A planetary research agency wants to put weather, soil, biology and earthquake instruments on Mars, two landers in each yearly batch. It needs an uncrewed, stationary soft lander with solar panels. The lander leaves its parachute high up, brakes itself to the ground, and then works alone through cold nights and dust storms. Nobody can repair it, so reliability ranks far above price: this is a premium product.

After landing, the lander must set a 12 kg seismometer on the soil beneath it and fly a small tethered weather balloon. Soil samples must come from ground that the landing has not scoured.

The cruise stage is already designed. It holds the lander by five M12 separation bolts, evenly spaced on an 1,800 mm circle, each with a 24 mm shear spigot. Until separation it also supplies power, data and coolant at 5 °C through two DN 8 pull-away couplings.

The maker is a spacecraft workshop for plate, sheet and turned work. Two landers a year will not pay for moulds or press dies, and its plate of 20 mm or thicker comes no wider than 1.5 m.

| Need | Target or limit |
|---|---|
| Volume | 2 a year |
| Mass, fuelled | 1,600 kg at most |
| Room in entry shell, above the lander's lowest point | 4.2 m across up to 1.0 m; 3.0 m across above that; 2.4 m high |
| Launch and entry | 15 g |
| Touchdown | 3 m/s downward, on local slopes of 20° |
| Power, clean array at noon | 300 W, 28 V system |
| Lowering the seismometer | 12 kg plus 8 kg in hand, in Earth gravity |
| Balloon line | 900 m at least |
| Instrument bay, batteries flat, mean −60 °C outside | 0 °C or warmer |
| Solar panels in use, first natural frequency | 2 Hz at least |

## Design

## What the landing and the night ask for

I expect the lander to come out heavy, so I size the landing for 1,618 kg. At 3 m/s it brings ½ × 1,618 × 3² = 7.3 kJ. Sinking 198 mm on Mars adds 1,618 × 3.71 × 0.198 = 1.2 kJ, so the legs must take 8.5 kJ.

At 15 g each carrier bolt takes 1,618 × 15 × 9.81 / 5 = 48 kN. The floor has the five M12 threads on 1,800 mm, each with a 24 mm spigot seat.

The night rules out electric heating. A lagged bay of the size I need loses about 7.2 W/K, so 0 °C at −60 °C outside costs 432 W day and night. The array peaks at 300 W.

## Choosing the layout

A solar blanket gives 20 W from 688 × 690 mm, or 42 W/m². So 300 W needs about 7.12 m².

| Question | Chosen | Rejected, and why |
|---|---|---|
| Where the cells go | Five folding wings | A fixed disc filling the 3.0 m limit has 7.07 m² and gives 298 W, with no room left for balloon or antennas |
| Panels in a wing | Three, standing 2.11 m high when folded | Two of 1,083 mm still stand over 2.3 m high when they lean in until the five wings touch each other, which leaves less than 0.1 m under the roof |
| Legs | Five | Three like legs absorb 3 × 12 kN × 0.218 m = 7.8 kJ, too little. On the widest circle that fits, their tipping edge is about 0.9 m from the axis, against 1.29 m here |
| Warm bay | Ten-sided, 1,780 mm across flats, inside a wider open frame | A closed body of the full width has 1.6 times the surface; the same heat would hold it at about −17 °C |
| Heat | Seven 70 W radioisotope heaters | Electric heaters, as above |

Wings and legs alternate round ten faces. Ten radial fins join a 30 mm floor to a 20 mm shelf and carry the leg struts. The warm bay, tank and engines lie inside them.

## Stopping 1.6 tonnes once

Each leg crushes an aluminium honeycomb cartridge at 12 kN. Of the 220 mm stroke, 2 mm is lost motion, so the touchdown switch bears no load in flight. Five legs absorb 5 × 12 × 0.218 = 13.1 kJ, which is 1.54 times the need. An oil damper could work again, but the lander lands once, and oil and seals would have to survive the cold.

The leg leans 26°, so landing also bends it. Two struts of 50 × 7 mm tube and a crossbar hold a 60 mm cylinder with a 50 mm piston. Behind them, two braces hold honeycomb rings that crush at 18 kN. They give way before a pad that digs in can break the leg. I estimate 530 MPa in the struts at that point, and 740 MPa when a pad under 15 kN also drags at 7.5 kN, against a yield of 1,150 MPa after hardening; this is still to be tested. The foot's ball tilts 25° each way.

## Opening three panels with one motor

The root motor turns an 18-tooth pinion against a 54-tooth sector. Ropes over sheaves open the two folds. The root turns 128.6° while the inner fold turns 180°, a ratio of 1.4. With 20 mm of rope radius at the fold, the root sheave would need 28 mm. I make it 29.5 mm. The extra 1.5 mm takes up 3.4 mm of rope, which pulls the open fold hard onto its stops and stiffens the wing.

Folded, cups in the panels nest together, and one M8 bolt draws them onto a release nut at the deck's edge. Ropes and gears therefore carry no launch load.

| Axis | Needed | Available |
|---|---|---|
| Wing root | 4 kg × (0.36 + 0.58 + 0.81) m × 3.71 = 26 N m; 69 on Earth | Slip clutch 39 × 3 × 0.94 = 110 N m |
| Inner fold | 4 × 3.71 × (0.35 + 1.07) = 21 N m, or 1.05 kN of rope; 2.4 kN with the take-up, 5.5 kN if the fold sticks and the clutch slips | Rope breaks at 7.8 kN |
| Outer fold | 4 × 3.71 × 0.37 = 5.5 N m | Same rope |
| Seismometer winch | 200 N × 31.5 mm = 6.3 N m | 15 N m |
| Balloon reel | 30 N assumed in wind × 62 mm = 1.9 N m | 5 N m |

The root's three levers are how far each panel's centre rises per radian of the root, because the ropes turn the folds at the same time. At 110 N m the teeth carry 110 / 0.054 = 2.0 kN. The sector overhangs its bracket, so the nearer of two bronze bushes, 20 mm in bore and 12 mm long, takes up to twice that, or about 17 MPa. Power-off brakes hold all the drives.

## Seismometer, balloon and clean soil

The winch pays out 950 mm. The seismometer hangs 600 mm up when the legs are fully crushed and 798 mm up when they are not, so it always reaches level ground. The reel uses the same drum for 1,000 m of 0.8 mm line. A diamond screw moves its eyelet 0.83 mm a turn, so the line winds in evenly. The helium lifts 4.2 kg against 3.4 kg of balloon, sonde and line; flight in wind is to be tested. A spring launcher throws the soil-sampling head clear of the ground under the engines, 5 m from the nearest one. How far the exhaust scours must still be worked out.

## Fuel, fire and heat

Five 2.5 kN hydrazine engines give 12.5 kN against a Mars weight of 6.0 kN. Whether 150 kg of fuel is enough stays open until the agency gives the speed and height at parachute release. One 970 mm spherical tank feeds them. At 25 bar its 4 mm wall carries 2.5 × 483 / (2 × 4) = 151 MPa, against a yield of 275 MPa. Each engine hangs by its cool valve flange, and folded shields stand between the exhaust and the legs.

The seven heaters give 490 W, or 68 K over the outside: +8 °C with no current. They cannot be switched off, so before separation a coolant pipe on the core, with two DN 8 couplings, carries the heat away. On warm days on Mars, wax heat switches join the core to the floor. By estimate, a sol's work takes 1.64 of the 1.85 kWh that a dusty array gives. In a dust storm the lander sheds its loads, and restarts once the sun has charged it.

The two 60 Ah batteries are lithium-ion, which must not be charged below 0 °C, so they stand in the warm bay. They weigh 17 kg each; nickel-cadmium ones would weigh 62 kg each, 90 kg more in all. They stand 207 mm forward of the axis, so this saving moves the lander's centre of mass 90 × 207 / 1,618 = 12 mm back. The engines' throttles trim that with about 0.1 kN.

## Making two a year

Nearly everything is cut, bent, rolled or spun from stock, because no press die would pay.

| Pieces | Material | Process and what it asks |
|---|---|---|
| Floor and shelf sectors | 6061-T6 | Routed; five sectors each, as 2.5 m plate is too wide; 10 mm pocket corners |
| Fins, ribs | 6061-T6 | Milled; each fin pocket vented through its cover |
| Core decks; cylinder and webs | 6061-T6; 5052-H32 | Laser cut, cylinder rolled; welded, deck holes drilled afterwards |
| Tank | Titanium grade 2 | Two spun shells, butt welded |
| Wing rails, skins | 6061-T6 | Sawn and laser cut, bonded on honeycomb |
| Hinge leaves, brackets, leg nodes | 7075-T6 | Milled |
| Struts, cylinders, pistons | 42CrMo4 | Drawn tube, hardened and ground |
| Sector gears, pinions | 42CrMo4 | Hobbed, induction hardened |
| Footpads | 5052-H32 | Spun |
| Shields, stays | 5052-H32 | Laser cut and folded |

Motors, engines, valves, bearings, honeycomb, cells, batteries and instruments are bought.

## Wiring and order of work

Seven like drive boards hang in the warm bay and share one data pair. Array leads run along each hinge axis, so they twist instead of kinking. Each plug takes one cable. The arming plug and the separation switch both have to close before any drive gets power.

The floor comes first, then the welded core, tank and engines, the equipment, the fins, the shelf with its root drives, the balloon pallet and the deck. Shields, legs and wings follow. Side panels unscrew for service and lift off their cables through slots.

## Check against the brief

| Target | Verdict |
|---|---|
| 2 a year | Met in method: no moulds or press dies; cost not worked out |
| 1,600 kg fuelled | **Missed**: estimated 1,468 kg dry plus 150 kg fuel is 1,618 kg, even with lithium-ion batteries. Before any lander is built, pockets in the core's two decks must save 30 of their 94 kg, with the decks' strength and the lander's balance worked out again. That leaves only 12 kg for errors in these estimates, so the parts must be weighed as they come in |
| Entry shell | Met: 3.81 of 4.2 m across the extended feet, 2.68 of 3.0 m above, 2.11 of 2.4 m high |
| 15 g | To be tested |
| 3 m/s | Met on energy on level ground, 13.1 against 8.5 kJ; leg strength to be tested |
| 20° local slope | Met at the feet, which tilt 25°; tipping and uneven leg loads to be tested |
| 300 W | Met at the cells by rating on level ground, with little in hand: 5 × (20 + 20 + 21) = 305 W square to the sun, and as much under an overhead sun, as the open wings stand at only 3°; less on a slope. Diodes and regulator will lose more than the 5 W to spare, so 300 W at 28 V needs higher-rated cells; the agency must say where it measures |
| 20 kg lowered | Met at the motor, 6.3 of 15 N m; the tether's strength to be tested |
| 900 m of line | Met: 1,000 m |
| 0 °C, no current | Calculated +8 °C; heat loss to be tested |
| 2 Hz | To be tested: estimated 2.0 to 2.4 Hz, no margin at the low end; if it falls short, the wing rails must be stiffened |

These weak spots remain:

- If all 15 g pulls on the stage's M12 bolts, they see about 560 MPa, so their grade must be agreed.
- With the stroke used up, the shields hang only 110 mm over the soles, and a rock could bend one. The agency must name the tallest rock to expect; the shields may have to be shorter.
- Each sector gear runs 0.1 mm from its bush, so some will need a shim.
- The motor bridge's pins and current limit must be checked before boards are ordered.

The model still has the core's decks without the weight-saving pockets, and the motor bridge's pins and current limit as they stand unchecked.

design.py (build123d, millimetres) builds the pieces and their assembly, and ends with product, the parts list, where each made piece names the folder of its shop programs. Its other words: bodies: what moves as one, the first standing still; joins: how the copies of a body hold; joints: a tree, each at 0 in the pose drawn; stops: copies that meet at the end of a range; couples: gears, screws, belts and cables; cables: drawn only; order: each copy with the way it comes from, and how far; show: about six seconds of the product at work; yearly: how many are made in a year; spec: the ratings, loads, sizes and flows of such a product; drives: what moves each axis; tools: tool points with their payload; balances: it walks, flies, swims or balances. Part 1 of 6:

FILE: design.py
"""Voyager Mars lander: a ten-sided frame round one hydrazine tank, five Z-fold solar wings and five crush legs."""
import math
from collections import defaultdict, namedtuple

from build123d import *


def sin(angle): return math.sin(math.radians(angle))
def cos(angle): return math.cos(math.radians(angle))
def tan(angle): return math.tan(math.radians(angle))


def spun(angle, x, y=0.0, *z):
    """A point turned about Z."""
    return (x * cos(angle) - y * sin(angle), x * sin(angle) + y * cos(angle), *z)


UP, DOWN, OUT, IN, LEFT, RIGHT = (0, 0, 1), (0, 0, -1), (1, 0, 0), (-1, 0, 0), (0, 1, 0), (0, -1, 0)
BOTH = (1, -1)
ON_BASE = (Align.CENTER, Align.CENTER, Align.MIN)
HANGING = (Align.CENTER, Align.CENTER, Align.MAX)
LEAD = 0.5  # lead-in chamfer of bores, spigots and shaft ends
EDGE_BREAK, SKIN_BREAK = 0.3, 0.2  # on the cut edges that a hand meets: of plates, and of a wing skin's outer face
BOND, TUBE_BOND = 0.1, 0.3  # bond line on the diameter: in a bored socket, and in a drawn tube
RUN, PRESS, FLOAT = 0.1, 0.05, 0.8  # play and interference on the diameter, end float; pressing and -105 C take half the play
BIG_PIN, CROSS_PIN, SMALL_PIN = 12, 8, 5  # ISO 8748 coiled spring pins
SHEET_T, SHEET_R = 3, 4  # all bent sheet, and its inner radius

# ---------------------------------------------------------------- holes
PITCH = {3: 0.5, 4: 0.7, 5: 0.8, 6: 1.0, 8: 1.25, 10: 1.5, 12: 1.75, 16: 2.0}
CLEAR = {3: 3.4, 4: 4.5, 5: 5.5, 6: 6.6, 8: 9, 10: 11, 12: 13.5}
Bore = namedtuple("Bore", "at way d depth through thread pitch length reamed sink counter", defaults=(True, 0, 0, 0, False, 0, None))


def plain(at, way, d, depth, through=True, counter=None):
    return Bore(at, way, d, depth, through, counter=counter)


def sunk(at, way, screw, depth):
    """A clearance hole for an ISO 10642 head."""
    return Bore(at, way, CLEAR[screw], depth, sink=2.24 * screw)


def reamed(at, way, d, depth, through=True):
    return Bore(at, way, d, depth, through, reamed=True, sink=d + 2 * LEAD)


def tapped(at, way, screw, length, through=False, pitch=None, counter=None):
    pitch = pitch or PITCH[screw]
    core = round((screw - pitch) * 10 + 0.01) / 10
    return Bore(at, way, core, length + (0 if through else 3 * pitch), through, screw, pitch, length, counter=counter)


# ---------------------------------------------------------------- frame
SIDES, HALF = 10, 18  # HALF: from the middle of a face to its corner
WING_ANGLES = [-90 + 72 * k for k in range(5)]
LEG_ANGLES = [a + 2 * HALF for a in WING_ANGLES]
FACE_ANGLES = sorted(WING_ANGLES + LEG_ANGLES)
CORNER_ANGLES = [a + HALF for a in FACE_ANGLES]
BODY_R = 1250
BODY_A = BODY_R * cos(HALF)  # from the axis to the middle of a face
BELLY_Z, FLOOR_T = 520, 30
FLOOR_Z = BELLY_Z + FLOOR_T
SHELF_Z, SHELF_T = 1290, 20
UNDER_Z = SHELF_Z - SHELF_T
DECK_Z, DECK_R = 1605, 930
TIER = UNDER_Z - FLOOR_Z
POCKET_R = 10

RIM_T, RIM_SCREW = 12, 150
FLOOR_IN, FLOOR_A, FLOOR_SKIN = 800, BODY_A - RIM_T, 4
CORE_SCREW = (828, 130)
# Five M12 for the cruise stage's separation bolts, each in a seat for a shear spigot. Each lies in the solid metal of a corner, between a fin's foot
# and an insulating pad under one of the core's webs: 15 g put 48 kN on it, and 120 MPa in the plate round it
CARRIER_R, CARRIER_SEAT, CORE_PAD_R, CORE_PAD = 900, (24, 5), 838, (66, 14)
THRUSTER_R, THRUSTER_SCREW, THRUSTER_SOCKET, THRUSTER_INLET = 1150, 28, 10, 26
ROLL_DROP, ROLL_CANT = 62, 15  # a roll nozzle fires across the open wing bay beside it, canted outward and down

WALL_A, WALL_T, WALL_W = 886, 4, 545
WALL_SCREW, WALL_SCREW_Z = 257, (60, TIER / 2, TIER - 60)
GROMMET_D, GROMMET_BORE, GROMMET_DROP = 22, 16, 20
GROMMET_SLOT = 12  # the panel lifts off its cables
TIE, TIE_Z = (40, 96), 1212
# The warm bay is lagged on walls, posts, floor and roof, and its core stands on insulating washers. It loses 7.2 W/K. Against a mean of -60 C, seven
# radioisotope heaters of 70 W hold it at +8 C with no current at all, and at +16 C with the units' mean 55 W; its 710 kg carry it through the night
BLANKET_T, BLANKET_W, POST_BLANKET, LAGGING_T, HEAD_ROOM = 20, 470, (610, 10), 25, 16
ROOF_IN, ROOF_OUT, ROOF_NOTCH = 446, 860, (90, 140)

FIN_T, FIN_SKIN, FIN_OUT = 28, 3, 1245
FIN_IN = (WALL_A - FIN_T / 2 * sin(HALF)) / cos(HALF)
FIN_FOOT_SCREWS, FIN_POST_SCREWS, TIP_SCREW = (965, 1210), (120, TIER - 120), 1205
FIN_DOWELS, DOWEL_D, DOWEL_L = (1000, 1175), 8, 28  # they place a leg's two fins on their floor sector
FIN_POCKET = (240, 208)  # under the cover
FIN_POCKETS = [(1075, TIER / 2 + k * 220) for k in (-1, 0, 1)]
FIN_VENT_D = 3  # a hole in the cover, over each pocket's lower inner corner, lets its air out during launch
FIN_VENTS = [(r - FIN_POCKET[0] / 2 + POCKET_R, z - FIN_POCKET[1] / 2 + POCKET_R) for r, z in FIN_POCKETS]
POST_IN, POST_W, POST_SCREW = 905, 84, (913, 30)
POST_SECTION = [(POST_IN, -POST_W / 2), ((WALL_A - POST_W / 2 * sin(HALF)) / cos(HALF), -POST_W / 2), (FIN_IN, -FIN_T / 2),
                (FIN_IN, FIN_T / 2), ((WALL_A - POST_W / 2 * sin(HALF)) / cos(HALF), POST_W / 2), (POST_IN, POST_W / 2)]

HOOP_Z, HOOP_A, HOOP_D, HOOP_BEND, HOOP_SLOT = 1035, 1172, 12, 30, 12.4
HOOP_SEAT = (HOOP_A - HOOP_D / 2 - FIN_T / 2 * sin(HALF)) / cos(HALF) + HOOP_SLOT / 2 - 0.02
HOOP_PATH = [spun(-2 * HALF, HOOP_A), spun(-HALF, HOOP_A / cos(HALF)), spun(HALF, HOOP_A / cos(HALF)), spun(2 * HALF, HOOP_A)]

DECK_TOP_T, DECK_CORE_T, DECK_LOW_T, DECK_RIM_W = 4, 25, 1, 40
DECK_T = DECK_TOP_T + DECK_CORE_T + DECK_LOW_T
DECK_A, DECK_SCREW = DECK_R * cos(HALF), (906, 7.5)
RUB_L = 520  # the balloon's line bears on a strip on the deck's rear edge
RUB_TAPE_T = 3  # foam tape under the strip lets the nylon shrink on the aluminium at night
RIB_POST, RIB_H, RIB_SCREW, RIB_TIP_GRIP = 40, DECK_Z - DECK_T - SHELF_Z, 910, 15
RIB_OUTLINE = [(DECK_R - RIB_POST, 0), (FIN_OUT, 0), (FIN_OUT, 4), (DECK_R + 10, RIB_H + DECK_T - 4), (DECK_R + 6, RIB_H + DECK_T - 4),
               (DECK_R + 6, RIB_H, 6), (DECK_R - RIB_POST, RIB_H)]

SHELF_IN, SHELF_SKIN, SHELF_NOTCH = 452, 3, 22
SPLICE, SPLICE_T, SPLICE_A = (340, 70), 10, 660
SPLICE_SCREWS, SPLICE_SCREW_B, PALLET_SCREWS = (600, 790), 22, (540, 700)
CAMERA_R, CAMERA_T, CAMERA_SCREW, CAMERA_SOCKET = 1065, 48, 85, 18

# ---------------------------------------------------------------- core, tank and propulsion
CORE_A, CORE_T, CORE_D, CORE_WALL, CORE_H, CENTRE_HOLE = 850, 10, 1010, 4, 490, 590
WASHER_D, WASHER_T = 18, 4  # insulating, under the core
CORE_Z = FLOOR_Z + WASHER_T
LOWER_Z = CORE_Z + CORE_T
UPPER_Z = LOWER_Z + CORE_H + CORE_T
WEB_T, WEB_OUT, WEB_WINDOW = 5, 885, 200
TANK_D, TANK_WALL, TANK_FLAT, BOSS_HOLE = 970, 4, 80, 50
TANK_POLE = math.sqrt((TANK_D / 2) ** 2 - (TANK_FLAT / 2) ** 2)
# The shells are butt welded to each other, so the wall bears only its own 151 MPa. Ten lugs above the seam carry the tank.
LUG_RISE, LUG_OUT, LUG_W, LUG_T, LUG_SCREW = 14, 540, 90, 12, 525
TANK_Z = UPPER_Z - LUG_RISE
# Vanes in the lower half lead the weightless fuel along the wall to a screen over the outlet, which keeps the helium back; under thrust they damp its slosh.
VANES, VANE_W, VANE_T, VANE_GAP, SCREEN_D, SCREEN_H = 6, 60, 2, 3, 120, 60
TANK_CAP_T, HEATER_BAND, HEATER_T = 15, (15, 35), 0.4  # the band: degrees from the lower pole
HOOD_R, HOOD_TOP, HOOD_T, HOOD_HOLE = 135, 523, 11, 20  # the cap rises over the gas valves, which the tank keeps warm
# Five engines at full thrust draw 6 kg/s, which runs at under 8 m/s in the outlet and in each pipe. The tank starts at 25 bar and ends over 20.
BOSS_D, OUTLET_L, OUTLET_BODY, OUTLET_D, OUTLET_BORE, GAS_BOSS_H, GAS_PORT, GAS_D = 70, 70, 50, 38, 32, 26, 15, 6
# Each helium line is titanium, and is welded to a valve that is welded into the gas boss. It stays shut until separation; after that its two check valves keep the fuel back.
GAS_STUB, GAS_SOCKET, GAS_VALVE_D, GAS_VALVE_BODY, GAS_VALVE_L, GAS_VALVE_PLUG = 10, 6, 22, (12, 72), 82, 50
FILL_Z, FILL_BORE, FILL_STUB, FILL_SOCKET = 48, 6, 12, 4  # the tank is filled above the shut latch valve, so the lines stay dry until separation
VALVE_L, MANIFOLD_D, MANIFOLD_H, PIPE_D, PIPE_WALL, PIPE_SOCKET, PIPE_BEND = 100, 70, 46, 16, 1, 8, 64
MANIFOLD_Z = TANK_Z - TANK_POLE - OUTLET_L - VALVE_L - MANIFOLD_H
PORT_H = 18
# An engine hangs by the flange of its valve, the cool end, under the lid of a tube in the core: six M6 on 108. It takes its fuel at the valve, over the lid.
ENGINE_R, ENGINE_Z, ENGINE_PCD, ENGINE_FLANGE, ENGINE_FLANGE_T, ENGINE_TOP, ENGINE_SOCKET = 680, 800, 108, 124, 12, 110, 21
CONTROLLER_D, ENGINE_NECK, ENGINE_INLET, TEE_ANGLE = 88, 56, 45, 30
MOUNT_D, MOUNT_BORE, MOUNT_LID_T, MOUNT_PILOT = 135, 126, 10, 90
ENGINE_SCREWS = [spun(30 + 60 * k, ENGINE_PCD / 2) for k in range(6)]
CHAMBER_WALL = [(45, -320), (45, -60), (22, -35), (22, -ENGINE_FLANGE_T)]  # the catalyst bed, and the thin stand-off that keeps its heat from the valve
# The sleeve fills the tube. Its skirt comes down to the nozzle's exit, so that no foam, line or jacket under the belly sees hot metal.
SLEEVE_D, SLEEVE_GAP, SKIRT_D, SKIRT_T, SLEEVE_ENDS, NOZZLE_EXIT = 125, 0.2, 220, 8, (-318, -14), -395
# Hydrazine freezes at +2 C. The feed pipes climb to the engines inside the warm bay, through slots in the core's cylinder. Valves and manifold hang in a shut jacket
# that is open to the bay and loses 30 W at -105 C, against a heater of 40 W. Outside, each thruster line is lagged and has 5 W; after touchdown it is drained.
PIPE_RISE = ENGINE_Z + ENGINE_INLET - MANIFOLD_Z - PORT_H
PIPE_PATH = [(MANIFOLD_D / 2 - PIPE_SOCKET, 0), (85, 0), (530, PIPE_RISE), (ENGINE_R - CONTROLLER_D / 2, PIPE_RISE)]
PIPE_SLOT, PIPE_SLOT_Z = (76, 40), 260
JACKET_Z, JACKET_FLOOR, JACKET_FOOT, JACKET_WALL, JACKET_SOCKET, LINE_LAGGING = 290, 20, 70, 45, 0.6, 16  # JACKET_SOCKET: share of the way up its wall
BELLY_HOLE, BELLY_HOLE_D, LINE_HOLE = (778, 0), 24, 95
LINE_HOLES = [(ENGINE_R + x, y) for x, y in (spun(s * TEE_ANGLE, LINE_HOLE) for s in BOTH)]
BELLY_SPOTS = [spun(a, *at) for a in LEG_ANGLES for at in (BELLY_HOLE, *LINE_HOLES)]
# The heaters cannot be switched off. On the pad and in the cruise, coolant at 5 C in a pipe round the core's cylinder takes 800 W away, and holds the deck under 35 C.
# On Mars five wax heat switches join the deck to the floor when it is over +20 C, which adds 6 W/K.
COOLER_D, COOLER_WALL, COOLER_BEND, COOLER_STRAIGHT, COOLER_Z, COUPLING_AT, COUPLING_D, COUPLING_STUB = 12, 2, 36, 24, 18, (380, 40), 24, 24
ELBOW_R = CORE_D / 2 - CORE_WALL - COOLER_D / 2 - 0.05 - COOLER_BEND  # from the axis to the centre of each end's bend
ELBOW_ANGLE = math.degrees(math.asin((COUPLING_AT[1] + COOLER_BEND) / ELBOW_R))
COOLER_GAP = ELBOW_ANGLE + math.degrees(math.asin(COOLER_STRAIGHT / ELBOW_R))  # from between its ends to where the ring starts
COOLER_R, COOLER_LEG = math.sqrt(ELBOW_R ** 2 - COOLER_STRAIGHT ** 2) + COOLER_BEND, ELBOW_R * cos(ELBOW_ANGLE) - COUPLING_AT[0] - COUPLING_STUB
HEAT_SWITCH_AT, HEAT_SWITCH_THREAD = (822, 70), 24


def outside_of(profile):
    """A solid round piece: its outline, closed along the axis."""
    return [(0, profile[0][1]), *profile, (0, profile[-1][1])]


OUTLET_OUT = [(BOSS_HOLE / 2 - 0.1 - LEAD, -TANK_WALL), (BOSS_HOLE / 2 - 0.1, LEAD - TANK_WALL), (BOSS_HOLE / 2 - 0.1, 0), (BOSS_D / 2, 0), (BOSS_D / 2, 8),
              (OUTLET_BODY / 2, 8), (OUTLET_BODY / 2, OUTLET_L - 10), (OUTLET_D / 2, OUTLET_L - 10), (OUTLET_D / 2, OUTLET_L)]
OUTLET_HOLES = [plain((OUTLET_BODY / 2, 0, FILL_Z), IN, FILL_BORE, (OUTLET_BODY - OUTLET_BORE) / 2 + 1, counter=(FILL_STUB + 0.25, FILL_SOCKET, "pointed"))]
GAS_BOSS_OUT = [*OUTLET_OUT[:4], (BOSS_D / 2, GAS_BOSS_H - 1), (BOSS_D / 2 - 1, GAS_BOSS_H)]
GAS_BOSS_HOLES = [plain((0, 0, -TANK_WALL), UP, GAS_D, TANK_WALL + GAS_PORT + 3, False),
                  *[plain(spun(s * 4 * HALF, BOSS_D / 2, 0, GAS_PORT), spun(s * 4 * HALF, *IN), 4, BOSS_D / 2 - 2, False, (GAS_STUB + 0.25, GAS_SOCKET, "pointed")) for s in BOTH]]
MANIFOLD_OUT = [(MANIFOLD_D / 2 - 1, 0), (MANIFOLD_D / 2, 1), (MANIFOLD_D / 2, 2 * PORT_H), (OUTLET_D / 2, 2 * PORT_H), (OUTLET_D / 2, MANIFOLD_H)]
MANIFOLD_HOLES = [plain((0, 0, MANIFOLD_H), DOWN, OUTLET_BORE, MANIFOLD_H - 9, False), plain((0, 0, 0), UP, FILL_BORE, 9),
                  *[plain(spun(72 * k, MANIFOLD_D / 2, 0, PORT_H), spun(72 * k, *IN), PIPE_D - 2 * PIPE_WALL, MANIFOLD_D / 2 - 12, False, (PIPE_D + 0.25, PIPE_SOCKET, "pointed")) for k in range(5)]]

# ---------------------------------------------------------------- equipment
RADAR_BAY, WINCH_BAY, LAB_BAY, PALLET_BAY, BATTERY_BAYS = -90, 54, 126, 90, (-18, 198)
BAY_A, BAY_SCREW, WINDOW_D = 670, (100, 115), 190  # the radar and the soil laboratory look down through the deck
UNIT_BAYS = (RADAR_BAY, LAB_BAY, *BATTERY_BAYS)
HEATER_AT, UMBILICAL_AT, UMBILICAL_THREAD, UMBILICAL_D, POST_FOOT = (745, 188), (745, -188), 24, 36, 15
HEATER_SLOTS = [(a, s) for a in UNIT_BAYS for s in BOTH if (a, s) != (LAB_BAY, -1)]  # the umbilical has the eighth
# The engines scour and taint the soil under the lander. So a spring throws the sampling head out under a rear wing, on its hose, to lie 5 m from the nearest engine.
SAMPLER_SLOT, LAUNCHER_AT, LAUNCHER_SCREW, BARREL_D, BARREL_L, BARREL_RISE, BARREL_Z = (162, 1), (1065, 70), 50, 90, 220, 15, 95
SLOT_A, SLOT_B, SLOT_SCREW = 700, 140, 35
BOTTLE_SLOTS = {(18, 1): "Helium bottle", (162, -1): "Helium bottle", **{(PALLET_BAY, s): "Balloon gas bottle" for s in BOTH}}  # 320 m3 lift 4.2 kg; balloon, sonde and line weigh 3.4
UNIT_A, UNIT_L, UNIT_W, UNIT_FLANGE, UNIT_SCREW = 690, 240, 300, 6, (90, 162)
UNITS = {-90: "Inertial unit", -54: "Radio", -18: "Gas analyser", 18: "Computer", 54: "Weather station", 90: "Charge regulator",
         162: "Computer", 198: "Biology laboratory", 234: "Radio"}
SOCKET_D, SOCKET_L, SMALL_SOCKET, SOCKET_PITCH = 18, 10, 10, 35  # the keyed round sockets on bought units; each takes one cable
# The legs use only part of their stroke in a soft landing, so the seismometer may hang 800 mm over level ground. The winch stops when the tether goes slack.
SEISMOMETER_D, SEISMOMETER_H, SEISMOMETER_Z, WINCH_DROP = 220, 190, 600, 950
WELL_D, WELL_WALL, WELL_L = 250, 9, 276  # the tube guides it past the deck on a slope, and shuts the warm bay off from the well
LATCH_R, LATCH_ANGLES, LATCH_H, LATCH_PIN = 173, (120, -120, 60, -60), 60, 8  # four pins on two crossing axes
WELL_Z = CORE_Z - LAGGING_T
WELL_HOLES = [plain(spun(a, WELL_D / 2, 0, SEISMOMETER_Z + LATCH_H - WELL_Z), spun(a, *IN), LATCH_PIN + 0.5, WELL_WALL + 1) for a in LATCH_ANGLES]

Case = namedtuple("Case", "l w h board ports hung")  # board: length, width, thickness
DRIVE_BOX = Case(130, 90, 42, (90, 76, 1.6), (0,), True)
POWER_BOX = Case(200, 195, 52, (150, 181, 2.4), (-67.5, -22.5, 22.5, 67.5), False)
CASE_END, CASE_SIDE, CASE_FLOOR, CASE_LEDGE, CASE_R, BOARD_EDGE = 10, 3, 5, (11, 5), 10, 4
PORT_THREAD, PORT_PITCH, PORT_DROP, PLUG_D, PLUG_L = 20, 1.5, GROMMET_DROP, 26, 60  # M23 connectors with an M20 x 1.5 bulkhead thread
BOARD_Z, HEADER_IN = CASE_FLOOR + CASE_LEDGE[1], 26  # HEADER_IN: from the end wall to the plugs on the board
DRIVE_BOX_A, WINCH_BOX_A, POWER_BOX_A = 790, 582, 720
# All drive boxes hang under the upper deck, in the warm: a wing's in the next leg bay, the reel's over the soil laboratory. Bay: (place, turn)
DRIVE_BOXES = {**{a: (DRIVE_BOX_A, -90) for a in (*LEG_ANGLES, LAB_BAY)}, WINCH_BAY: (WINCH_BOX_A, 90)}
BLOCK_A, BLOCK, BLOCK_SCREW, BLOCK_PITCH = 995, (70, 90, 34), 36, 28  # under the shelf, a wing's cable parts into array, motor and sensor leads


def case_screws(case):
    return [(s * (case.l - CASE_END) / 2, s * (case.w / 2 - 10)) for s in BOTH]


def board_screws(case):
    return [(s * (case.board[0] / 2 - BOARD_EDGE), t * (case.board[1] / 2 - BOARD_EDGE)) for s in BOTH for t in BOTH]


def case_holes(case):
    return [*[tapped((x, y, case.h), DOWN, 5, 17) if case.hung else plain((x, y, case.h), DOWN, CLEAR[5], case.h) for x, y in case_screws(case)],
            *[tapped((x, y, BOARD_Z), DOWN, 3, BOARD_Z, True) for x, y in board_screws(case)],
            *[tapped((s * case.l / 2, y, case.h - PORT_DROP), (-s, 0, 0), PORT_THREAD, CASE_END, True, PORT_PITCH) for s in BOTH for y in case.ports]]


# The winch and the balloon reel have the same drum and bearings. The reel's drum takes 1,000 m of 0.8 mm line.
DRUM_D, DRUM_W, DRUM_FLANGE, DRUM_FLANGE_T, DRUM_HUB, LINE_D = 60, 80, 130, 6, 36, 124
BEARING_ID, BEARING_OD, BEARING_W, BEARING_RING = 20, 32, 7, 23.8  # 6804
BEARING_SEAT = BEARING_OD - 0.02  # N7
CHEEK_Y, CHEEK_T, CHEEK_R, WINCH_H, CHEEK_SCREW = 60, 16, 35, 75, 22
WINCH_PILOT, WINCH_PCD, WINCH_SHAFT, WINCH_MOTOR_L, DRUM_PIN_Z, TETHER_D = 28, 54, 12, 130, 52, 3
WINCH_MOTOR_SCREWS = [spun(45 + 90 * k, WINCH_PCD / 2) for k in range(4)]
WINCH_A = BAY_A + (DRUM_D + TETHER_D) / 2
TETHER_TURNS, TETHER_BORE, SLIP_RING_D, SLIP_RING_L, SLIP_RING_FLANGE = 11, 8, 25, 32, 3
TETHER_END = TETHER_TURNS * TETHER_D  # from the drum's middle to where the tether dives into it
DRUM_END = [(DRUM_FLANGE / 2, DRUM_W / 2 + DRUM_FLANGE_T - 1), (DRUM_FLANGE / 2 - 1, DRUM_W / 2 + DRUM_FLANGE_T), (DRUM_HUB / 2, DRUM_W / 2 + DRUM_FLANGE_T),
            (DRUM_HUB / 2, CHEEK_Y - 2), (BEARING_RING / 2, CHEEK_Y - 2), (BEARING_RING / 2, CHEEK_Y), (BEARING_ID / 2 + 0.005, CHEEK_Y),
            (BEARING_ID / 2 + 0.005, CHEEK_Y + BEARING_W), (BEARING_ID / 2 - LEAD, CHEEK_Y + BEARING_W + LEAD)]
DRUM_HOLES = [reamed((0, 0, DRUM_END[-1][1]), DOWN, WINCH_SHAFT, 28, False), plain((DRUM_HUB / 2, 0, DRUM_PIN_Z), IN, SMALL_PIN, DRUM_HUB),
              plain((DRUM_D / 2 + 4, 0, -DRUM_W / 2 - DRUM_FLANGE_T), UP, 4, DRUM_FLANGE_T),
              plain((0, 0, -DRUM_END[-1][1]), UP, TETHER_BORE, DRUM_END[-1][1] - TETHER_END + 4, False), plain((DRUM_D / 2, 0, -TETHER_END), IN, 4, DRUM_D / 2 - 2, False)]
CHEEK_HOLES = [*[tapped((x, y, 0), UP, 4, CHEEK_T, True) for x, y in WINCH_MOTOR_SCREWS],
               *[tapped((s * CHEEK_SCREW, -WINCH_H, CHEEK_T / 2), LEFT, 6, 17) for s in BOTH]]
FAIRLEAD_W, FAIRLEAD_BACK, FAIRLEAD_H, EYE_D, EYE_EDGE = 90, 32, 83, 8, 15
EYE_Z = SHEET_T + CHEEK_Y + CHEEK_T
FAIRLEAD_HOLES = [*[plain((x, y, 0), UP, CLEAR[4], SHEET_T) for x, y in WINCH_MOTOR_SCREWS], plain((0, 0, 0), UP, TETHER_BORE + 2, SHEET_T),
                  plain((FAIRLEAD_H, WINCH_A - BAY_A, EYE_Z), IN, EYE_D, SHEET_T)]
WINCH_FEET = [(s * CHEEK_SCREW, t * (CHEEK_Y + CHEEK_T / 2)) for s in BOTH for t in BOTH]

# The reel's level wind: a pinion in the drum's idle end turns a diamond screw, whose nut takes the eyelet from flange to flange and back, a line's width a turn.
# The nut's sleeve guides the carriage, and a rod keeps it from turning. Teeth, screw and rod run dry on molybdenum disulphide
WIND_MODULE, WIND_PINION_TEETH, WIND_GEAR_TEETH, WIND_LEAN = 0.8, 18, 216, 20  # WIND_LEAN: of the line from the drum's axis to the screw's, inward from plumb
WIND_MESH = WIND_MODULE * (WIND_PINION_TEETH + WIND_GEAR_TEETH) / 2
WIND_X, WIND_Z = spun(90 + WIND_LEAN, WIND_MESH)
DIAMOND_D, DIAMOND_LEAD, LINE_EYE_D = 16, 10, 2
LAY = DIAMOND_LEAD * WIND_PINION_TEETH / WIND_GEAR_TEETH
WIND_BEARING_ID, WIND_BEARING_OD, WIND_BEARING_W, WIND_BEARING_RING, WIND_BEARING_RELIEF = 10, 22, 6, 13.8, 18  # 6900
WIND_BEARING_SEAT = WIND_BEARING_OD - 0.02  # N7
WIND_ROD_D, WIND_ROD_L, WIND_ROD_PLAY = 10, 140, 0.5  # it lies over the drum's axis, and has play in the carriage
WIND_ROD_SEAT, WIND_ROD_SINK = WIND_ROD_D + RUN, WIND_ROD_L / 2 - CHEEK_Y + FLOAT / 2  # the rod is shut in between the two cheeks
REEL_CHEEK_RIM, REEL_CHEEK_ROUND = 18, 15
REEL_CHEEK_OUTLINE = [(-CHEEK_R, -WINCH_H, 0), (CHEEK_R, -WINCH_H, 0),
                      *[(x, WIND_Z + REEL_CHEEK_RIM, REEL_CHEEK_ROUND) for x in (CHEEK_R, WIND_X - REEL_CHEEK_RIM)]]
WIND_NUT_D, WIND_NUT_L, WIND_NUT_FLANGE, WIND_NUT_PCD = 28, 30, 4, 38
WIND_NUT_SCREWS = [spun(45 + 90 * k, WIND_NUT_PCD / 2) for k in range(4)]
# The carriage is drawn about the screw's axis. Its eye stands outboard of cheeks and gear, so that the line clears them in a side wind.
CARRIAGE_W, CARRIAGE_H, CARRIAGE_BACK, CARRIAGE_NOSE, CARRIAGE_EYE, CARRIAGE_ROUND, CARRIAGE_FILLET = 20, 40, 36, 78, 90, 4, 8
CARRIAGE_TAB = SHEET_T - CARRIAGE_H / 2
CARRIAGE_OUTLINE = [(-CARRIAGE_H / 2, -CARRIAGE_H / 2, CARRIAGE_ROUND), (CARRIAGE_EYE + CARRIAGE_W / 2, -CARRIAGE_H / 2), (CARRIAGE_EYE + CARRIAGE_W / 2, CARRIAGE_TAB),
                    (CARRIAGE_NOSE, CARRIAGE_TAB, CARRIAGE_FILLET), (CARRIAGE_BACK, CARRIAGE_H / 2, CARRIAGE_ROUND), (-CARRIAGE_H / 2, CARRIAGE_H / 2, CARRIAGE_ROUND)]
CARRIAGE_BORES = [reamed((0, 0, CARRIAGE_W), DOWN, WIND_NUT_D, CARRIAGE_W), reamed((-WIND_X, 0, CARRIAGE_W), DOWN, WIND_ROD_D + WIND_ROD_PLAY, CARRIAGE_W)]
CARRIAGE_HOLES = [tapped((x, y, CARRIAGE_W), DOWN, 4, CARRIAGE_W, True) for x, y in WIND_NUT_SCREWS]
CARRIAGE_EYE_HOLE = Bore((CARRIAGE_EYE, CARRIAGE_TAB, CARRIAGE_W / 2), RIGHT, EYE_D, SHEET_T, sink=EYE_D + 2 * LEAD)
WIND_GEAR_Y, WIND_GEAR_W, WIND_GEAR_L, WIND_GEAR_HUB, WIND_PIN, WIND_PIN_L, WIND_PIN_Z = 82, 6, 20, 22, 3, 20, 14
WIND_GEAR_R, WIND_PINION_R = (WIND_MODULE * (teeth + 2) / 2 for teeth in (WIND_GEAR_TEETH, WIND_PINION_TEETH))
WIND_GEAR_OUT = [(WIND_GEAR_R, 0), (WIND_GEAR_R, WIND_GEAR_W), (WIND_GEAR_HUB / 2, WIND_GEAR_W), (WIND_GEAR_HUB / 2, WIND_GEAR_L - LEAD), (WIND_GEAR_HUB / 2 - LEAD, WIND_GEAR_L)]
WIND_GEAR_HOLES = [reamed((0, 0, 0), UP, WIND_BEARING_ID, WIND_GEAR_L), plain((WIND_GEAR_HUB / 2, 0, WIND_PIN_Z), IN, WIND_PIN, WIND_GEAR_HUB)]
# The pinion is drawn about the drum's end; its shank is knurled, and pressed into the drum's bore.
WIND_PINION_W, WIND_PINION_NECK, WIND_SHANK_D, WIND_SHANK_L = 10, 12, TETHER_BORE + 0.1, 20
WIND_PINION_Z = WIND_GEAR_Y + (WIND_GEAR_W - WIND_PINION_W) / 2 - DRUM_END[-1][1]
WIND_SHANK_OUT = [(WIND_SHANK_D / 2 - LEAD, -WIND_SHANK_L), (WIND_SHANK_D / 2, 2 * LEAD - WIND_SHANK_L), (WIND_SHANK_D / 2, 0), (WIND_PINION_NECK / 2, 0), (WIND_PINION_NECK / 2, WIND_PINION_Z)]
DIAMOND_END = [(DIAMOND_D / 2, CHEEK_Y - 1 - LEAD), (DIAMOND_D / 2 - LEAD, CHEEK_Y - 1), (WIND_BEARING_RING / 2, CHEEK_Y - 1), (WIND_BEARING_RING / 2, CHEEK_Y),
               (WIND_BEARING_ID / 2 + 0.005, CHEEK_Y), (WIND_BEARING_ID / 2 + 0.005, CHEEK_Y + WIND_BEARING_W)]


def reel_cheek_seats(side):
    """Bored from the inner face, by name. side: 1 at the gears, -1 at the gearmotor."""
    drum, screw, rod = (0, 0, 0), (-side * WIND_X, WIND_Z, 0), (0, WIND_Z, 0)
    return {"pilot": plain(drum, UP, WINCH_PILOT, CHEEK_T), "drum bearing's seat": reamed(drum, UP, BEARING_SEAT, BEARING_W + 0.1, False),
            "relief": plain(screw, UP, WIND_BEARING_RELIEF, CHEEK_T), "screw bearing's seat": reamed(screw, UP, WIND_BEARING_SEAT, WIND_BEARING_W + 0.1, False),
            "rod's seat": reamed(rod, UP, WIND_ROD_SEAT, WIND_ROD_SINK, False)}


PALLET_OUTLINE = [(510, -240), (1065, -240), (1065, -170), (835, -170), (835, 240), (510, 240)]  # its arm holds the antenna clear of the metal deck
PALLET_T = 10
ARM_BAY, ARM_W = 162, 70  # the second radio's antenna stands on an arm of its own, as far out as the first
REEL_AT, CANISTER_AT, ANTENNA_AT, ARM_PLUG_AT = (790, -62), (700, 145), (1030, -205), (540, -60)
CANISTER_D, CANISTER_L, CANISTER_SCREW = 200, 260, 80
PALLET_HOLES = [*[plain((a, 0, PALLET_T), DOWN, CLEAR[8], PALLET_T) for a in PALLET_SCREWS],
                *[sunk((REEL_AT[0] + x, REEL_AT[1] + y, 0), UP, 6, PALLET_T) for x, y in WINCH_FEET],
                *[sunk((CANISTER_AT[0] + s * CANISTER_SCREW, CANISTER_AT[1], 0), UP, 6, PALLET_T) for s in BOTH],
                *[sunk((*at, 0), UP, 6, PALLET_T) for at in (ANTENNA_AT, ARM_PLUG_AT)]]
ARM_HOLES = [*PALLET_HOLES[:len(PALLET_SCREWS)], sunk((ANTENNA_AT[0], 0, 0), UP, 6, PALLET_T)]

BAY_SCREWS = [(BAY_A + s * BAY_SCREW[0], t * BAY_SCREW[1]) for s in BOTH for t in BOTH]
UNIT_SCREWS = [(s * UNIT_SCREW[0], t * UNIT_SCREW[1]) for s in BOTH for t in BOTH]
CORE_SPOTS = [spun(a, CORE_SCREW[0], s * CORE_SCREW[1]) for a in FACE_ANGLES for s in BOTH]
ENGINE_SPOTS = [spun(a, ENGINE_R + x, y) for a in LEG_ANGLES for x, y in ENGINE_SCREWS]
EQUIPMENT_SPOTS = [*[spun(a, x, y) for a in UNIT_BAYS for x, y in BAY_SCREWS],
                   *[spun(a, HEATER_AT[0] + t * POST_FOOT, s * HEATER_AT[1]) for a, s in HEATER_SLOTS for t in BOTH],
                   *[spun(a, SLOT_A + s * SLOT_SCREW, t * SLOT_B) for a in LEG_ANGLES for s in BOTH for t in BOTH],
                   *[spun(WINCH_BAY, BAY_A + x, y) for a in LATCH_ANGLES for x, y in (spun(a, LATCH_R, s * POST_FOOT) for s in BOTH)]]
LOWER_DECK_HOLES = [*[tapped((x, y, CORE_T), DOWN, 8, CORE_T, True) for x, y in CORE_SPOTS],
                    *[plain((x, y, CORE_T), DOWN, CLEAR[8], CORE_T) for x, y in EQUIPMENT_SPOTS],
                    *[tapped(spun(a, *HEAT_SWITCH_AT, CORE_T), DOWN, HEAT_SWITCH_THREAD, CORE_T, True, PORT_PITCH) for a in WING_ANGLES],
                    tapped(spun(LAB_BAY, *UMBILICAL_AT, CORE_T), DOWN, UMBILICAL_THREAD, CORE_T, True, PORT_PITCH)]
BELLY_OPENINGS = [(CENTRE_HOLE, [(0, 0)]), (WELL_D + TUBE_BOND, [spun(WINCH_BAY, BAY_A)]), (WINDOW_D, [spun(a, BAY_A) for a in (RADAR_BAY, LAB_BAY)]),
                  (MOUNT_BORE, [spun(a, ENGINE_R) for a in LEG_ANGLES]), (COUPLING_D + 0.5, [spun(LAB_BAY, COUPLING_AT[0], s * COUPLING_AT[1]) for s in BOTH])]
MOUNT_LID_HOLES = [plain((x, y, MOUNT_LID_T), DOWN, CLEAR[6], MOUNT_LID_T) for x, y in ENGINE_SCREWS]
UPPER_DECK_HOLES = [*[tapped(spun(a, LUG_SCREW, 0, CORE_T), DOWN, 8, CORE_T, True) for a in FACE_ANGLES],
                    *[tapped(spun(a, UNIT_A + x, y, CORE_T), DOWN, 6, CORE_T, True) for a in UNITS for x, y in UNIT_SCREWS],
                    *[sunk(spun(WINCH_BAY, WINCH_A + x, y, CORE_T), DOWN, 6, CORE_T) for x, y in WINCH_FEET],
                    *[sunk(spun(a, at + x, y, CORE_T), DOWN, 5, CORE_T) for a, (at, turn) in DRIVE_BOXES.items() for x, y in (spun(turn, *spot) for spot in case_screws(DRIVE_BOX))],
                    *[tapped(spun(LAB_BAY, POWER_BOX_A + y, x, CORE_T), DOWN, 5, CORE_T, True) for x, y in case_screws(POWER_BOX)]]

# ---------------------------------------------------------------- wings
ROOT_X, ROOT_Z, ROOT_RISE, KINK = 1236, 1285, 10, 10
WING_W, RAIL, RAIL_WALL, SKIN_T, CELL_T = 744, 25, 1.5, 0.5, 0.8
MID_L, TIP_L, FOLD_GAP, ROOT_GAP, LEAF_BLOCK = 700, 744, 4, 26, 26
ROOT_L = MID_L + ROOT_GAP - FOLD_GAP
SKIN_L, TIP_SKIN_L = MID_L - 2 * FOLD_GAP, TIP_L - FOLD_GAP
RAIL_Y, CROSS_L = (WING_W - RAIL) / 2, WING_W - 2 * RAIL  # the side rails are bonded hard against the cross rails, which set a panel's width
TERMINAL_X, TERMINAL_D = 90, 12  # the cells' feed-through

# Hinges
FOLD_OFFSET, KNUCKLE_R, LEAF_STEP, LEAF_NOSE, LEAF_GAP, LEAF_FILLET = 15.5, 15, 17, 12, 1.8, 3.5
PLUG, PLUG_LENGTH, PLUG_R = RAIL - 2 * RAIL_WALL - TUBE_BOND, 45, 2
FOLD_PIN, FOLD_BUSH, STOP_AT = 14, 18, (LEAF_STEP, 6.5, 20)
KNUCKLE_W = (RAIL - LEAF_GAP) / 2
ROOT_KNUCKLE_R, AXLE_D, ROOT_BORE, ROOT_FLANGE, ROOT_BUSH_L = 20, 20, 25, 2, 12
ROPE_D, GROOVE_R, FOLD_SHEAVE_R, SHEAVE_LIP, SHEAVE_W, ROOT_NIPPLE = 3.2, 1.7, 20, 6.5, 11, 247
NIPPLE_D, NIPPLE_DEPTH, KEEPER_D, KEEPER_L, KEEPER_RISE = 6.5, 10, 2, 10, 4.4  # a rope's swaged nipple lies in a pocket, under a spring pin
TURNBUCKLE_D, TURNBUCKLE_L = 10, 140
# The root sheave takes up more rope than the inner fold's travel needs. The stretched rope draws the open fold hard onto its stops, so the wing stands locked
FOLD_RATIO, TAKE_UP = 1.4, 1.5  # TAKE_UP: on the root sheave's radius
ROOT_SHEAVE_R = FOLD_RATIO * FOLD_SHEAVE_R + TAKE_UP
ROOT_OPEN, ROOT_SHUT = -KINK / FOLD_RATIO, (180 - KINK) / FOLD_RATIO
ROPE_Y = WING_W / 2 + ROOT_FLANGE + FLOAT + SHEAVE_W / 2
MODULE, SECTOR_TEETH, PINION_TEETH, BACKLASH, SECTOR_W, SECTOR_FAN = 2, 54, 18, 0.1, 20, (125, 275)
MESH = MODULE * (SECTOR_TEETH + PINION_TEETH) / 2
PINION_W, PINION_HUB, PINION_L, MOTOR_SHAFT, KEY, KEY_TOP = 22, 28, 32, 14, 5, 9.3  # DIN 6885 key 5 x 5
GEARHEAD_D, MOTOR_PILOT, MOTOR_PCD, MOTOR_WALL, MOTOR_L, MOTOR_RING_R = 62, 32, 50, 8, 235, 37
MOTOR_SCREWS = [spun(45 + 90 * k, MOTOR_PCD / 2) for k in range(4)]
BRACKET_W, BRACKET_R, BRACKET_FOOT, BRACKET_SCREWS = 30, 21, 1115, [1124 + 18 * k for k in range(4)]
SECTOR_Y = RAIL - WING_W / 2
DRIVE_Y, IDLE_Y = SECTOR_Y + SECTOR_W + ROOT_FLANGE + 0.1, -SECTOR_Y - ROOT_FLANGE - FLOAT - BRACKET_W  # the brackets' faces toward -y
SECTOR_NOTCH = (1168, SECTOR_Y - 3, SECTOR_Y + SECTOR_W + 3)
SENSOR_D, SENSOR_L, SENSOR_STUB, SENSOR_SCREWS = 38, 18, 8, [(-27, -22), (-14, -26)]
GUIDE_THREAD, GUIDE_L, DOG_D, DOG_L = 12, 35, 8.5, 6  # dog-point screw ISO 4028 M12 x 35, in wing roots and legs
# The dog in the drive bracket meets the end of a slot in the sector when the wing is flat, so the drive stretches the rope no further.
DOG_R, DOG_SINK, SLOT_W, SLOT_DEPTH = 29, 2.5, 9, 6
SLOT_ENDS = (270 - ROOT_RISE - ROOT_SHUT - 2, 270 - ROOT_RISE - ROOT_OPEN - math.degrees((SLOT_W - DOG_D) / 2 / DOG_R))

# Folded, a wing leans on the deck's edge. A cup in each panel nests in the next, and an M8 bolt draws the three onto a release nut with 8 kN;
# 15 g on the 11 kg stack are 1.6 kN. The nut lets go after touchdown, and the catcher's spring draws the bolt back under the tip panel
STOWED_RISE = ROOT_RISE + ROOT_SHUT

CUP_X, CUP_D, CUP_FLANGE, CUP_BORE, CONE_D, CONE_H = 400, 30, 36, 12, 22, 3  # CUP_X: from the end of a skin
HOLD_X = ROOT_GAP + CUP_X
CUP_OUT = [(CONE_D / 2 - CONE_H, -FOLD_OFFSET - CONE_H), (CONE_D / 2, -FOLD_OFFSET), (CUP_D / 2 - LEAD, -FOLD_OFFSET), (CUP_D / 2, LEAD - FOLD_OFFSET),
           (CUP_D / 2, RAIL / 2 + SKIN_T), (CUP_FLANGE / 2, RAIL / 2 + SKIN_T), (CUP_FLANGE / 2, FOLD_OFFSET)]
CUP_IN = [(CUP_BORE / 2, -FOLD_OFFSET - CONE_H), (CUP_BORE / 2, FOLD_OFFSET - CONE_H - 0.2), (CONE_D / 2 - CONE_H - 0.15, FOLD_OFFSET - CONE_H - 0.2), (CONE_D / 2 + 0.05, FOLD_OFFSET)]
BOLT_D, BOLT_GRIP, BOLT_STROKE, CATCHER_FLOOR, KEY_HOLE = 8, 12, 82, 8, 8  # a long 6 mm key through the catcher's end pushes the bolt home and tightens it
NUT_SEAT, NUT_D, NUT_FLANGE, NUT_SCREW, NUT_SOCKET, NUT_PLUG = 70, 28, 6, 21, 30, -135  # NUT_SEAT: from the folded root panel's middle plane
ANCHOR_W, ANCHOR_H, ANCHOR_SCREW = 56, 32, 14
# The block is drawn about the lower edge of the deck.
ANCHOR_SEAT = (ROOT_X + HOLD_X * cos(STOWED_RISE) - NUT_SEAT * sin(STOWED_RISE) - DECK_A, ROOT_Z + HOLD_X * sin(STOWED_RISE) + NUT_SEAT * cos(STOWED_RISE) - DECK_Z + DECK_T)
ANCHOR_OUTLINE = [(-DECK_RIM_W, 0), (-DECK_RIM_W, -ANCHOR_H), *[(ANCHOR_SEAT[0] + (z - ANCHOR_SEAT[1]) / tan(STOWED_RISE), z) for z in (-ANCHOR_H, 0)]]
ANCHOR_HOLES = [*[sunk((-DECK_RIM_W / 2, s * ANCHOR_SCREW, -ANCHOR_H), UP, 8, ANCHOR_H) for s in BOTH],
                *[tapped((ANCHOR_SEAT[0], s * NUT_SCREW, ANCHOR_SEAT[1]), (-sin(STOWED_RISE), 0, cos(STOWED_RISE)), 5, 12) for s in BOTH]]


def bush_profile(bore, seat, length, flange, flange_t):
    """Outside and inside of a flanged bush; the flange lies under z = 0."""
    r = (seat + PRESS) / 2
    return ([(flange / 2, -flange_t), (flange / 2, 0), (r, 0), (r, length - LEAD), (r - LEAD, length)],
            [(bore / 2 + 0.3, -flange_t), (bore / 2, 0.3 - flange_t), (bore / 2, length - 0.3), (bore / 2 + 0.3, length)])


def sheave_profile(r, back, pin, length):
    """A sheave or head under z = 0 with its pin above, without the rope's groove."""
    p = (pin - RUN) / 2
    return [(r - LEAD, -back), (r, LEAD - back), (r, -LEAD), (r - LEAD, 0), (p, 0), (p, length - LEAD), (p - LEAD, length)]


FOLD_BUSH_PROFILE = bush_profile(FOLD_PIN, FOLD_BUSH, KNUCKLE_W - 0.1, 24, LEAF_GAP - FLOAT)
ROOT_BUSH_PROFILE = bush_profile(AXLE_D, ROOT_BORE, ROOT_BUSH_L, 30, ROOT_FLANGE)
FOLD_SHEAVE_OUT = sheave_profile(FOLD_SHEAVE_R + SHEAVE_LIP, SHEAVE_W + ROOT_FLANGE, FOLD_PIN, RAIL)
FOLD_PIN_OUT = sheave_profile(10.5, 3, FOLD_PIN, RAIL)
DEAD_AXLE_L = RAIL + 2 * ROOT_FLANGE + BRACKET_W + 2 * FLOAT
ROOT_SHEAVE_OUT = sheave_profile(ROOT_SHEAVE_R + SHEAVE_LIP, SHEAVE_W, AXLE_D, DEAD_AXLE_L)
FOLD_GROOVE_Z, ROOT_GROOVE_Z = -ROOT_FLANGE - SHEAVE_W / 2, -SHEAVE_W / 2


def cross_hole(d, z, across):
    """A spring pin's hole along Y through a round piece."""
    return plain((0, across / 2, z), RIGHT, d, across)


def nipple_holes(radius, angle, z, back):
    """The pocket for a rope's nipple, and the hole for its keeper."""
    return [plain(spun(angle, radius + SHEAVE_LIP, 0, z), spun(angle, *IN), NIPPLE_D, NIPPLE_DEPTH, False), plain(spun(angle, radius + KEEPER_RISE, 0, -back), UP, KEEPER_D, back)]


FOLD_PIN_HOLES = [cross_hole(SMALL_PIN, FLOAT + RAIL - KNUCKLE_W / 2, FOLD_PIN)]
FOLD_SHEAVE_HOLES = [*FOLD_PIN_HOLES, *nipple_holes(FOLD_SHEAVE_R, 90, FOLD_GROOVE_Z, SHEAVE_W + ROOT_FLANGE)]
ROOT_SHEAVE_HOLES = [cross_hole(CROSS_PIN, WING_W / 2 + ROOT_FLANGE + FLOAT - IDLE_Y - BRACKET_W / 2, AXLE_D), *nipple_holes(ROOT_SHEAVE_R, ROOT_NIPPLE, ROOT_GROOVE_Z, SHEAVE_W)]
AXLE_JOURNAL = DRIVE_Y + BRACKET_W + ROOT_FLANGE + WING_W / 2
LIVE_AXLE_OUT = [(ROOT_BORE / 2 - 0.01 - LEAD, 0), (ROOT_BORE / 2 - 0.01, LEAD), (ROOT_BORE / 2 - 0.01, RAIL + SECTOR_W - 1), (ROOT_BORE / 2 - 0.01 - LEAD, RAIL + SECTOR_W - LEAD),
                 ((AXLE_D - RUN) / 2, RAIL + SECTOR_W - LEAD), ((AXLE_D - RUN) / 2, AXLE_JOURNAL - LEAD), ((AXLE_D - RUN) / 2 - LEAD, AXLE_JOURNAL),
                 (SENSOR_STUB / 2, AXLE_JOURNAL), (SENSOR_STUB / 2, AXLE_JOURNAL + 12), (SENSOR_STUB / 2 - LEAD, AXLE_JOURNAL + 12 + LEAD)]
SECTOR_PIN = sum(SECTOR_FAN) / 2 - 90  # across the fan, so that the pin can be driven out
LIVE_AXLE_HOLES = [cross_hole(CROSS_PIN, RAIL / 2, ROOT_BORE), plain(spun(-SECTOR_PIN, ROOT_BORE / 2, 0, RAIL + SECTOR_W / 2), spun(-SECTOR_PIN, *IN), CROSS_PIN, ROOT_BORE)]
SECTOR_HOLES = [plain(spun(SECTOR_PIN, 42, 0, SECTOR_W / 2), spun(SECTOR_PIN, *IN), CROSS_PIN, 84, counter=(10, 16, "pointed"))]
PINION_OUT = [(MODULE * (PINION_TEETH + 2) / 2, 0), (MODULE * (PINION_TEETH + 2) / 2, PINION_W), (PINION_HUB / 2, PINION_W), (PINION_HUB / 2, PINION_L - LEAD), (PINION_HUB / 2 - LEAD, PINION_L)]
PINION_IN = [(MOTOR_SHAFT / 2 + LEAD, 0), (MOTOR_SHAFT / 2, LEAD), (MOTOR_SHAFT / 2, PINION_L)]
PINION_SCREW = (PINION_W + PINION_L) / 2
PINION_HOLES = [tapped((0, PINION_HUB / 2, PINION_SCREW), RIGHT, 4, (PINION_HUB - MOTOR_SHAFT) / 2 + 1, True)]

FOLD_SHOULDER, ROOT_SHOULDER = FOLD_GAP + LEAF_BLOCK, ROOT_GAP + LEAF_BLOCK
BUSH_LEAF_HOLES = [plain((FOLD_SHOULDER + PLUG_LENGTH, 0, FOLD_OFFSET), IN, 14, 36, False)]
PIN_LEAF_HOLES = [*BUSH_LEAF_HOLES, plain((0, -(RAIL - KNUCKLE_W) / 2, -KNUCKLE_R), UP, SMALL_PIN, KNUCKLE_R + FOLD_OFFSET + RAIL / 2), tapped(STOP_AT, OUT, 5, 10)]
ROOT_LEAF_HOLES = [plain((ROOT_SHOULDER + PLUG_LENGTH, 0, 0), IN, 14, 36, False), plain((0, 0, ROOT_KNUCKLE_R), DOWN, CROSS_PIN, 2 * ROOT_KNUCKLE_R)]

# The brackets are drawn about the root axis: x outward, y up, z from the face toward +y to the face toward -y.
BRACKET_TOP, BRACKET_LIP = UNDER_Z - ROOT_Z, BODY_A + 2 - ROOT_X
BRACKET_HOLES = [tapped((x - ROOT_X, BRACKET_TOP, BRACKET_W / 2), RIGHT, 6, 17) for x in BRACKET_SCREWS]
IDLE_BRACKET_HOLES = [*BRACKET_HOLES, plain((0, BRACKET_R, BRACKET_W / 2), RIGHT, CROSS_PIN, 66)]
DRIVE_BRACKET_HOLES = [*BRACKET_HOLES, *[sunk((x, y - MESH, BRACKET_W), DOWN, 5, MOTOR_WALL) for x, y in MOTOR_SCREWS],
                       *[tapped((x, y, 0), UP, 3, 9) for x, y in SENSOR_SCREWS], tapped((0, -DOG_R, 0), UP, GUIDE_THREAD, BRACKET_W, True)]

# ---------------------------------------------------------------- legs
# A leg is drawn about the point where its struts' axes meet: z up the shock strut, y across, x out of the leg's plane.
# It leans, so a landing bends it. It is sized for 15 kN up and 7.5 kN outward on the pad: 740 MPa in the struts and 670 in the cylinder, all hardened to a yield of 1,150.
# However the pad grips, the two crush braces give way before that: at 9.6 kN across the extended leg, with 530 MPa in the struts and 480 in the cylinder.
FOOT_R, BALL_Z, ANKLE_Z, LEG_LEAN, VEE, ANKLE_DROP, CROSSBAR_Z = 1600, 45, 84, 26, 25, 228, 432
LANDING_LOADS = [(15000, 7500), (18000, 2500)]  # up and outward on a pad: as it drags, and as cartridge and braces crush together
JUNCTION_X, JUNCTION_Z = FOOT_R - ANKLE_DROP * sin(LEG_LEAN), ANKLE_Z + ANKLE_DROP * cos(LEG_LEAN)
STRUT_D, STRUT_WALL, STRUT_FOOT, ARM_L, ARM_HALF, NODE_T, JUNCTION_ROUND = 50, 7, 130, 215, 33, 70, 12
JUNCTION_OUTLINE = [(-ARM_HALF / cos(VEE), 0), (ARM_HALF / cos(VEE), 0), spun(-VEE, ARM_HALF, ARM_L), spun(-VEE, -ARM_HALF, ARM_L), spun(VEE, ARM_HALF, ARM_L), spun(VEE, -ARM_HALF, ARM_L)]
JUNCTION_H, JUNCTION_CROSS = JUNCTION_OUTLINE[3][1], (STRUT_FOOT + ARM_L) / 2
STRUT_WAY = Vector(-sin(LEG_LEAN) * cos(VEE), sin(VEE), cos(LEG_LEAN) * cos(VEE))
FIN_NORMAL = Vector(sin(HALF), -cos(HALF), 0)
STRUT_SLANT = math.degrees(math.asin(-STRUT_WAY.dot(FIN_NORMAL)))  # between a strut and its fin
# The leg swings about two spherical bearings, ISO 12240-1 series K, 16 x 32 x 21. A spacer holds each clear of its fin
SWIVEL_D, SWIVEL_W, SWIVEL_BALL, SWIVEL_BALL_W, SWIVEL_ACCESS, SPACER_D, SPACER_T = 32, 15, 28.6, 21, 28, 22, 2
SWIVEL_SEAT, END_GAP = SWIVEL_D - 0.03, SPACER_T + (SWIVEL_BALL_W - SWIVEL_W) / 2
STRUT_REACH = (JUNCTION_X * sin(HALF) - FIN_T / 2 - END_GAP) / sin(STRUT_SLANT)
STRUT_ROLL = math.degrees(math.asin(sin(HALF) * cos(LEG_LEAN) / cos(STRUT_SLANT)))
END_BODY, END_TIP, END_SPIGOT, END_CROSS, END_PIN = 55, 28, 50, 80, 12
STRUT_L = STRUT_REACH - END_BODY - STRUT_FOOT
STRUT_PIN = Vector(JUNCTION_X, 0, JUNCTION_Z) + STRUT_WAY * STRUT_REACH - (STRUT_WAY + FIN_NORMAL * sin(STRUT_SLANT)).normalized() * END_PIN
FIN_PIN = (STRUT_PIN.X * cos(HALF) + STRUT_PIN.Y * sin(HALF), STRUT_PIN.Z - FLOOR_Z)
SHOULDER_D, SHOULDER_L, SHOULDER_THREAD, PIN_HOLE = 16, 50, 18, 16.25  # ISO 7379 shoulder screw 16 x 50, M12
SHOULDER_GRIP, NUT_WASHER_T = FIN_T + SPACER_T + SWIVEL_BALL_W, 2.5  # the nut clamps before it meets the shoulder
CROSSBAR_H, CROSSBAR_T, CROSSBAR_END, CROSSBAR_ROUND = 44, 90, 35, 8
CROSSBAR_Y = CROSSBAR_Z * tan(VEE)
CROSSBAR_OUTLINE = [(s * (CROSSBAR_Y + CROSSBAR_END / cos(VEE) + t * CROSSBAR_H / 2 * tan(VEE)), t * CROSSBAR_H / 2) for s, t in ((-1, -1), (1, -1), (1, 1), (-1, 1))]

# Each brace is a load limiter between two rod ends: its rod's piston lies between two honeycomb rings that crush at 18 kN. A pad that digs in swings the leg outward,
# which takes 35 mm of the long ring's 46; a pad that is pushed inward has the short ring's 21. They are hidden behind the crossbar
BRACE_Y, BRACE_D, BRACE_BORE, BRACE_START, BRACE_BASE, BRACE_THREAD, BRACE_PITCH, BRACE_NUT_L = 130, 42, 34.5, 26, 30, 36, 1.5, 16
RING_D, RING_BORE, SHORT_RING, LONG_RING, ROD_D, ROD_HEAD, ROD_HEAD_T, ROD_SHORT = 34, 18.5, 30, 66, 18, 34.2, 12, 24  # ROD_SHORT: from the rod's end to the pin
ROD_END_D, ROD_END_T, ROD_END_L, ROD_END_THREAD, ROD_BALL, ROD_BALL_W, ROD_BALL_NECK = 32, 12, 54, 33, 23, 20, 15
FORK_GAP, FORK_POCKET, FORK_R, BAR_PIN = ROD_BALL_W + 0.2, (44, 33), 7.5, 30  # the pocket in the crossbar: wide, deep; BAR_PIN: from the bar's middle
BRACE_X, FOOT_PIN_H, FOOT_W, FOOT_FORK, FOOT_TAIL, FOOT_SCREWS, FOOT_SLOT = 1055, 26, 44, 16, 92, (-40, -75), (-12, -18)  # a foot is drawn about its pin
FOOT_BASE = SHOULDER_GRIP - FLOOR_T
BRACE_WAY = Vector(JUNCTION_X - CROSSBAR_Z * sin(LEG_LEAN) - BAR_PIN * cos(LEG_LEAN) - BRACE_X, 0, JUNCTION_Z + CROSSBAR_Z * cos(LEG_LEAN) - BAR_PIN * sin(LEG_LEAN) - FLOOR_Z - FOOT_PIN_H)
BRACE_L = BRACE_BASE + SHORT_RING + ROD_HEAD_T + LONG_RING + BRACE_NUT_L
ROD_L = BRACE_WAY.length - BRACE_START - BRACE_BASE - SHORT_RING - ROD_SHORT

# Inside the shock strut. It is drawn landed: the cartridge, 295 mm in flight, lies in the piston and is crushed on the ram to the end of the stroke.
# It crushes at 12 kN, so a level landing at 3.05 m/s leaves a third of the stroke for slopes and rocks.
# Extended, the piston runs on a PTFE-lined bush and a PTFE guide band 357 mm apart, and the ball is 333 mm beyond the bush.
STROKE, CYLINDER_D, CYLINDER_BORE, CYLINDER_LOW, PISTON_D, PISTON_BORE, PISTON_LOW, ANKLE_D = 220, 60, 51.6, -175, 50, 36, -178, 49
WIPER_D, WIPER_H, LINER_D, LINER_L = 56, 5, 55, 40  # the liner is a wrapped bush ISO 3547, 50 x 55 x 40
GROUND_BORE, GROUND_L, BAND_SEAT, BAND_W, BAND_LAND = 52, 280, 47, 40, 5
SWITCH_H, SWITCH_SPIGOT, CARTRIDGE_D, CARTRIDGE_L, SPIGOT_L, RAM_D, RAM_WALL = 10, 15, 35.5, 295, 40, 35, 3
LOST_MOTION = 2  # in flight the cartridge hangs clear of the ram, so the touchdown switch bears no load until the pad is pushed in
CARTRIDGE_H = CARTRIDGE_L - STROKE + LOST_MOTION
CAP, CAP_T, CAP_SCREW = (64, 112), 12, 42
CYLINDER_TOP = CROSSBAR_Z + CROSSBAR_H / 2
CYLINDER_L, PISTON_L = CYLINDER_TOP - CYLINDER_LOW, CYLINDER_TOP - 2 - PISTON_LOW
BAND_Z = PISTON_L - BAND_LAND - BAND_W
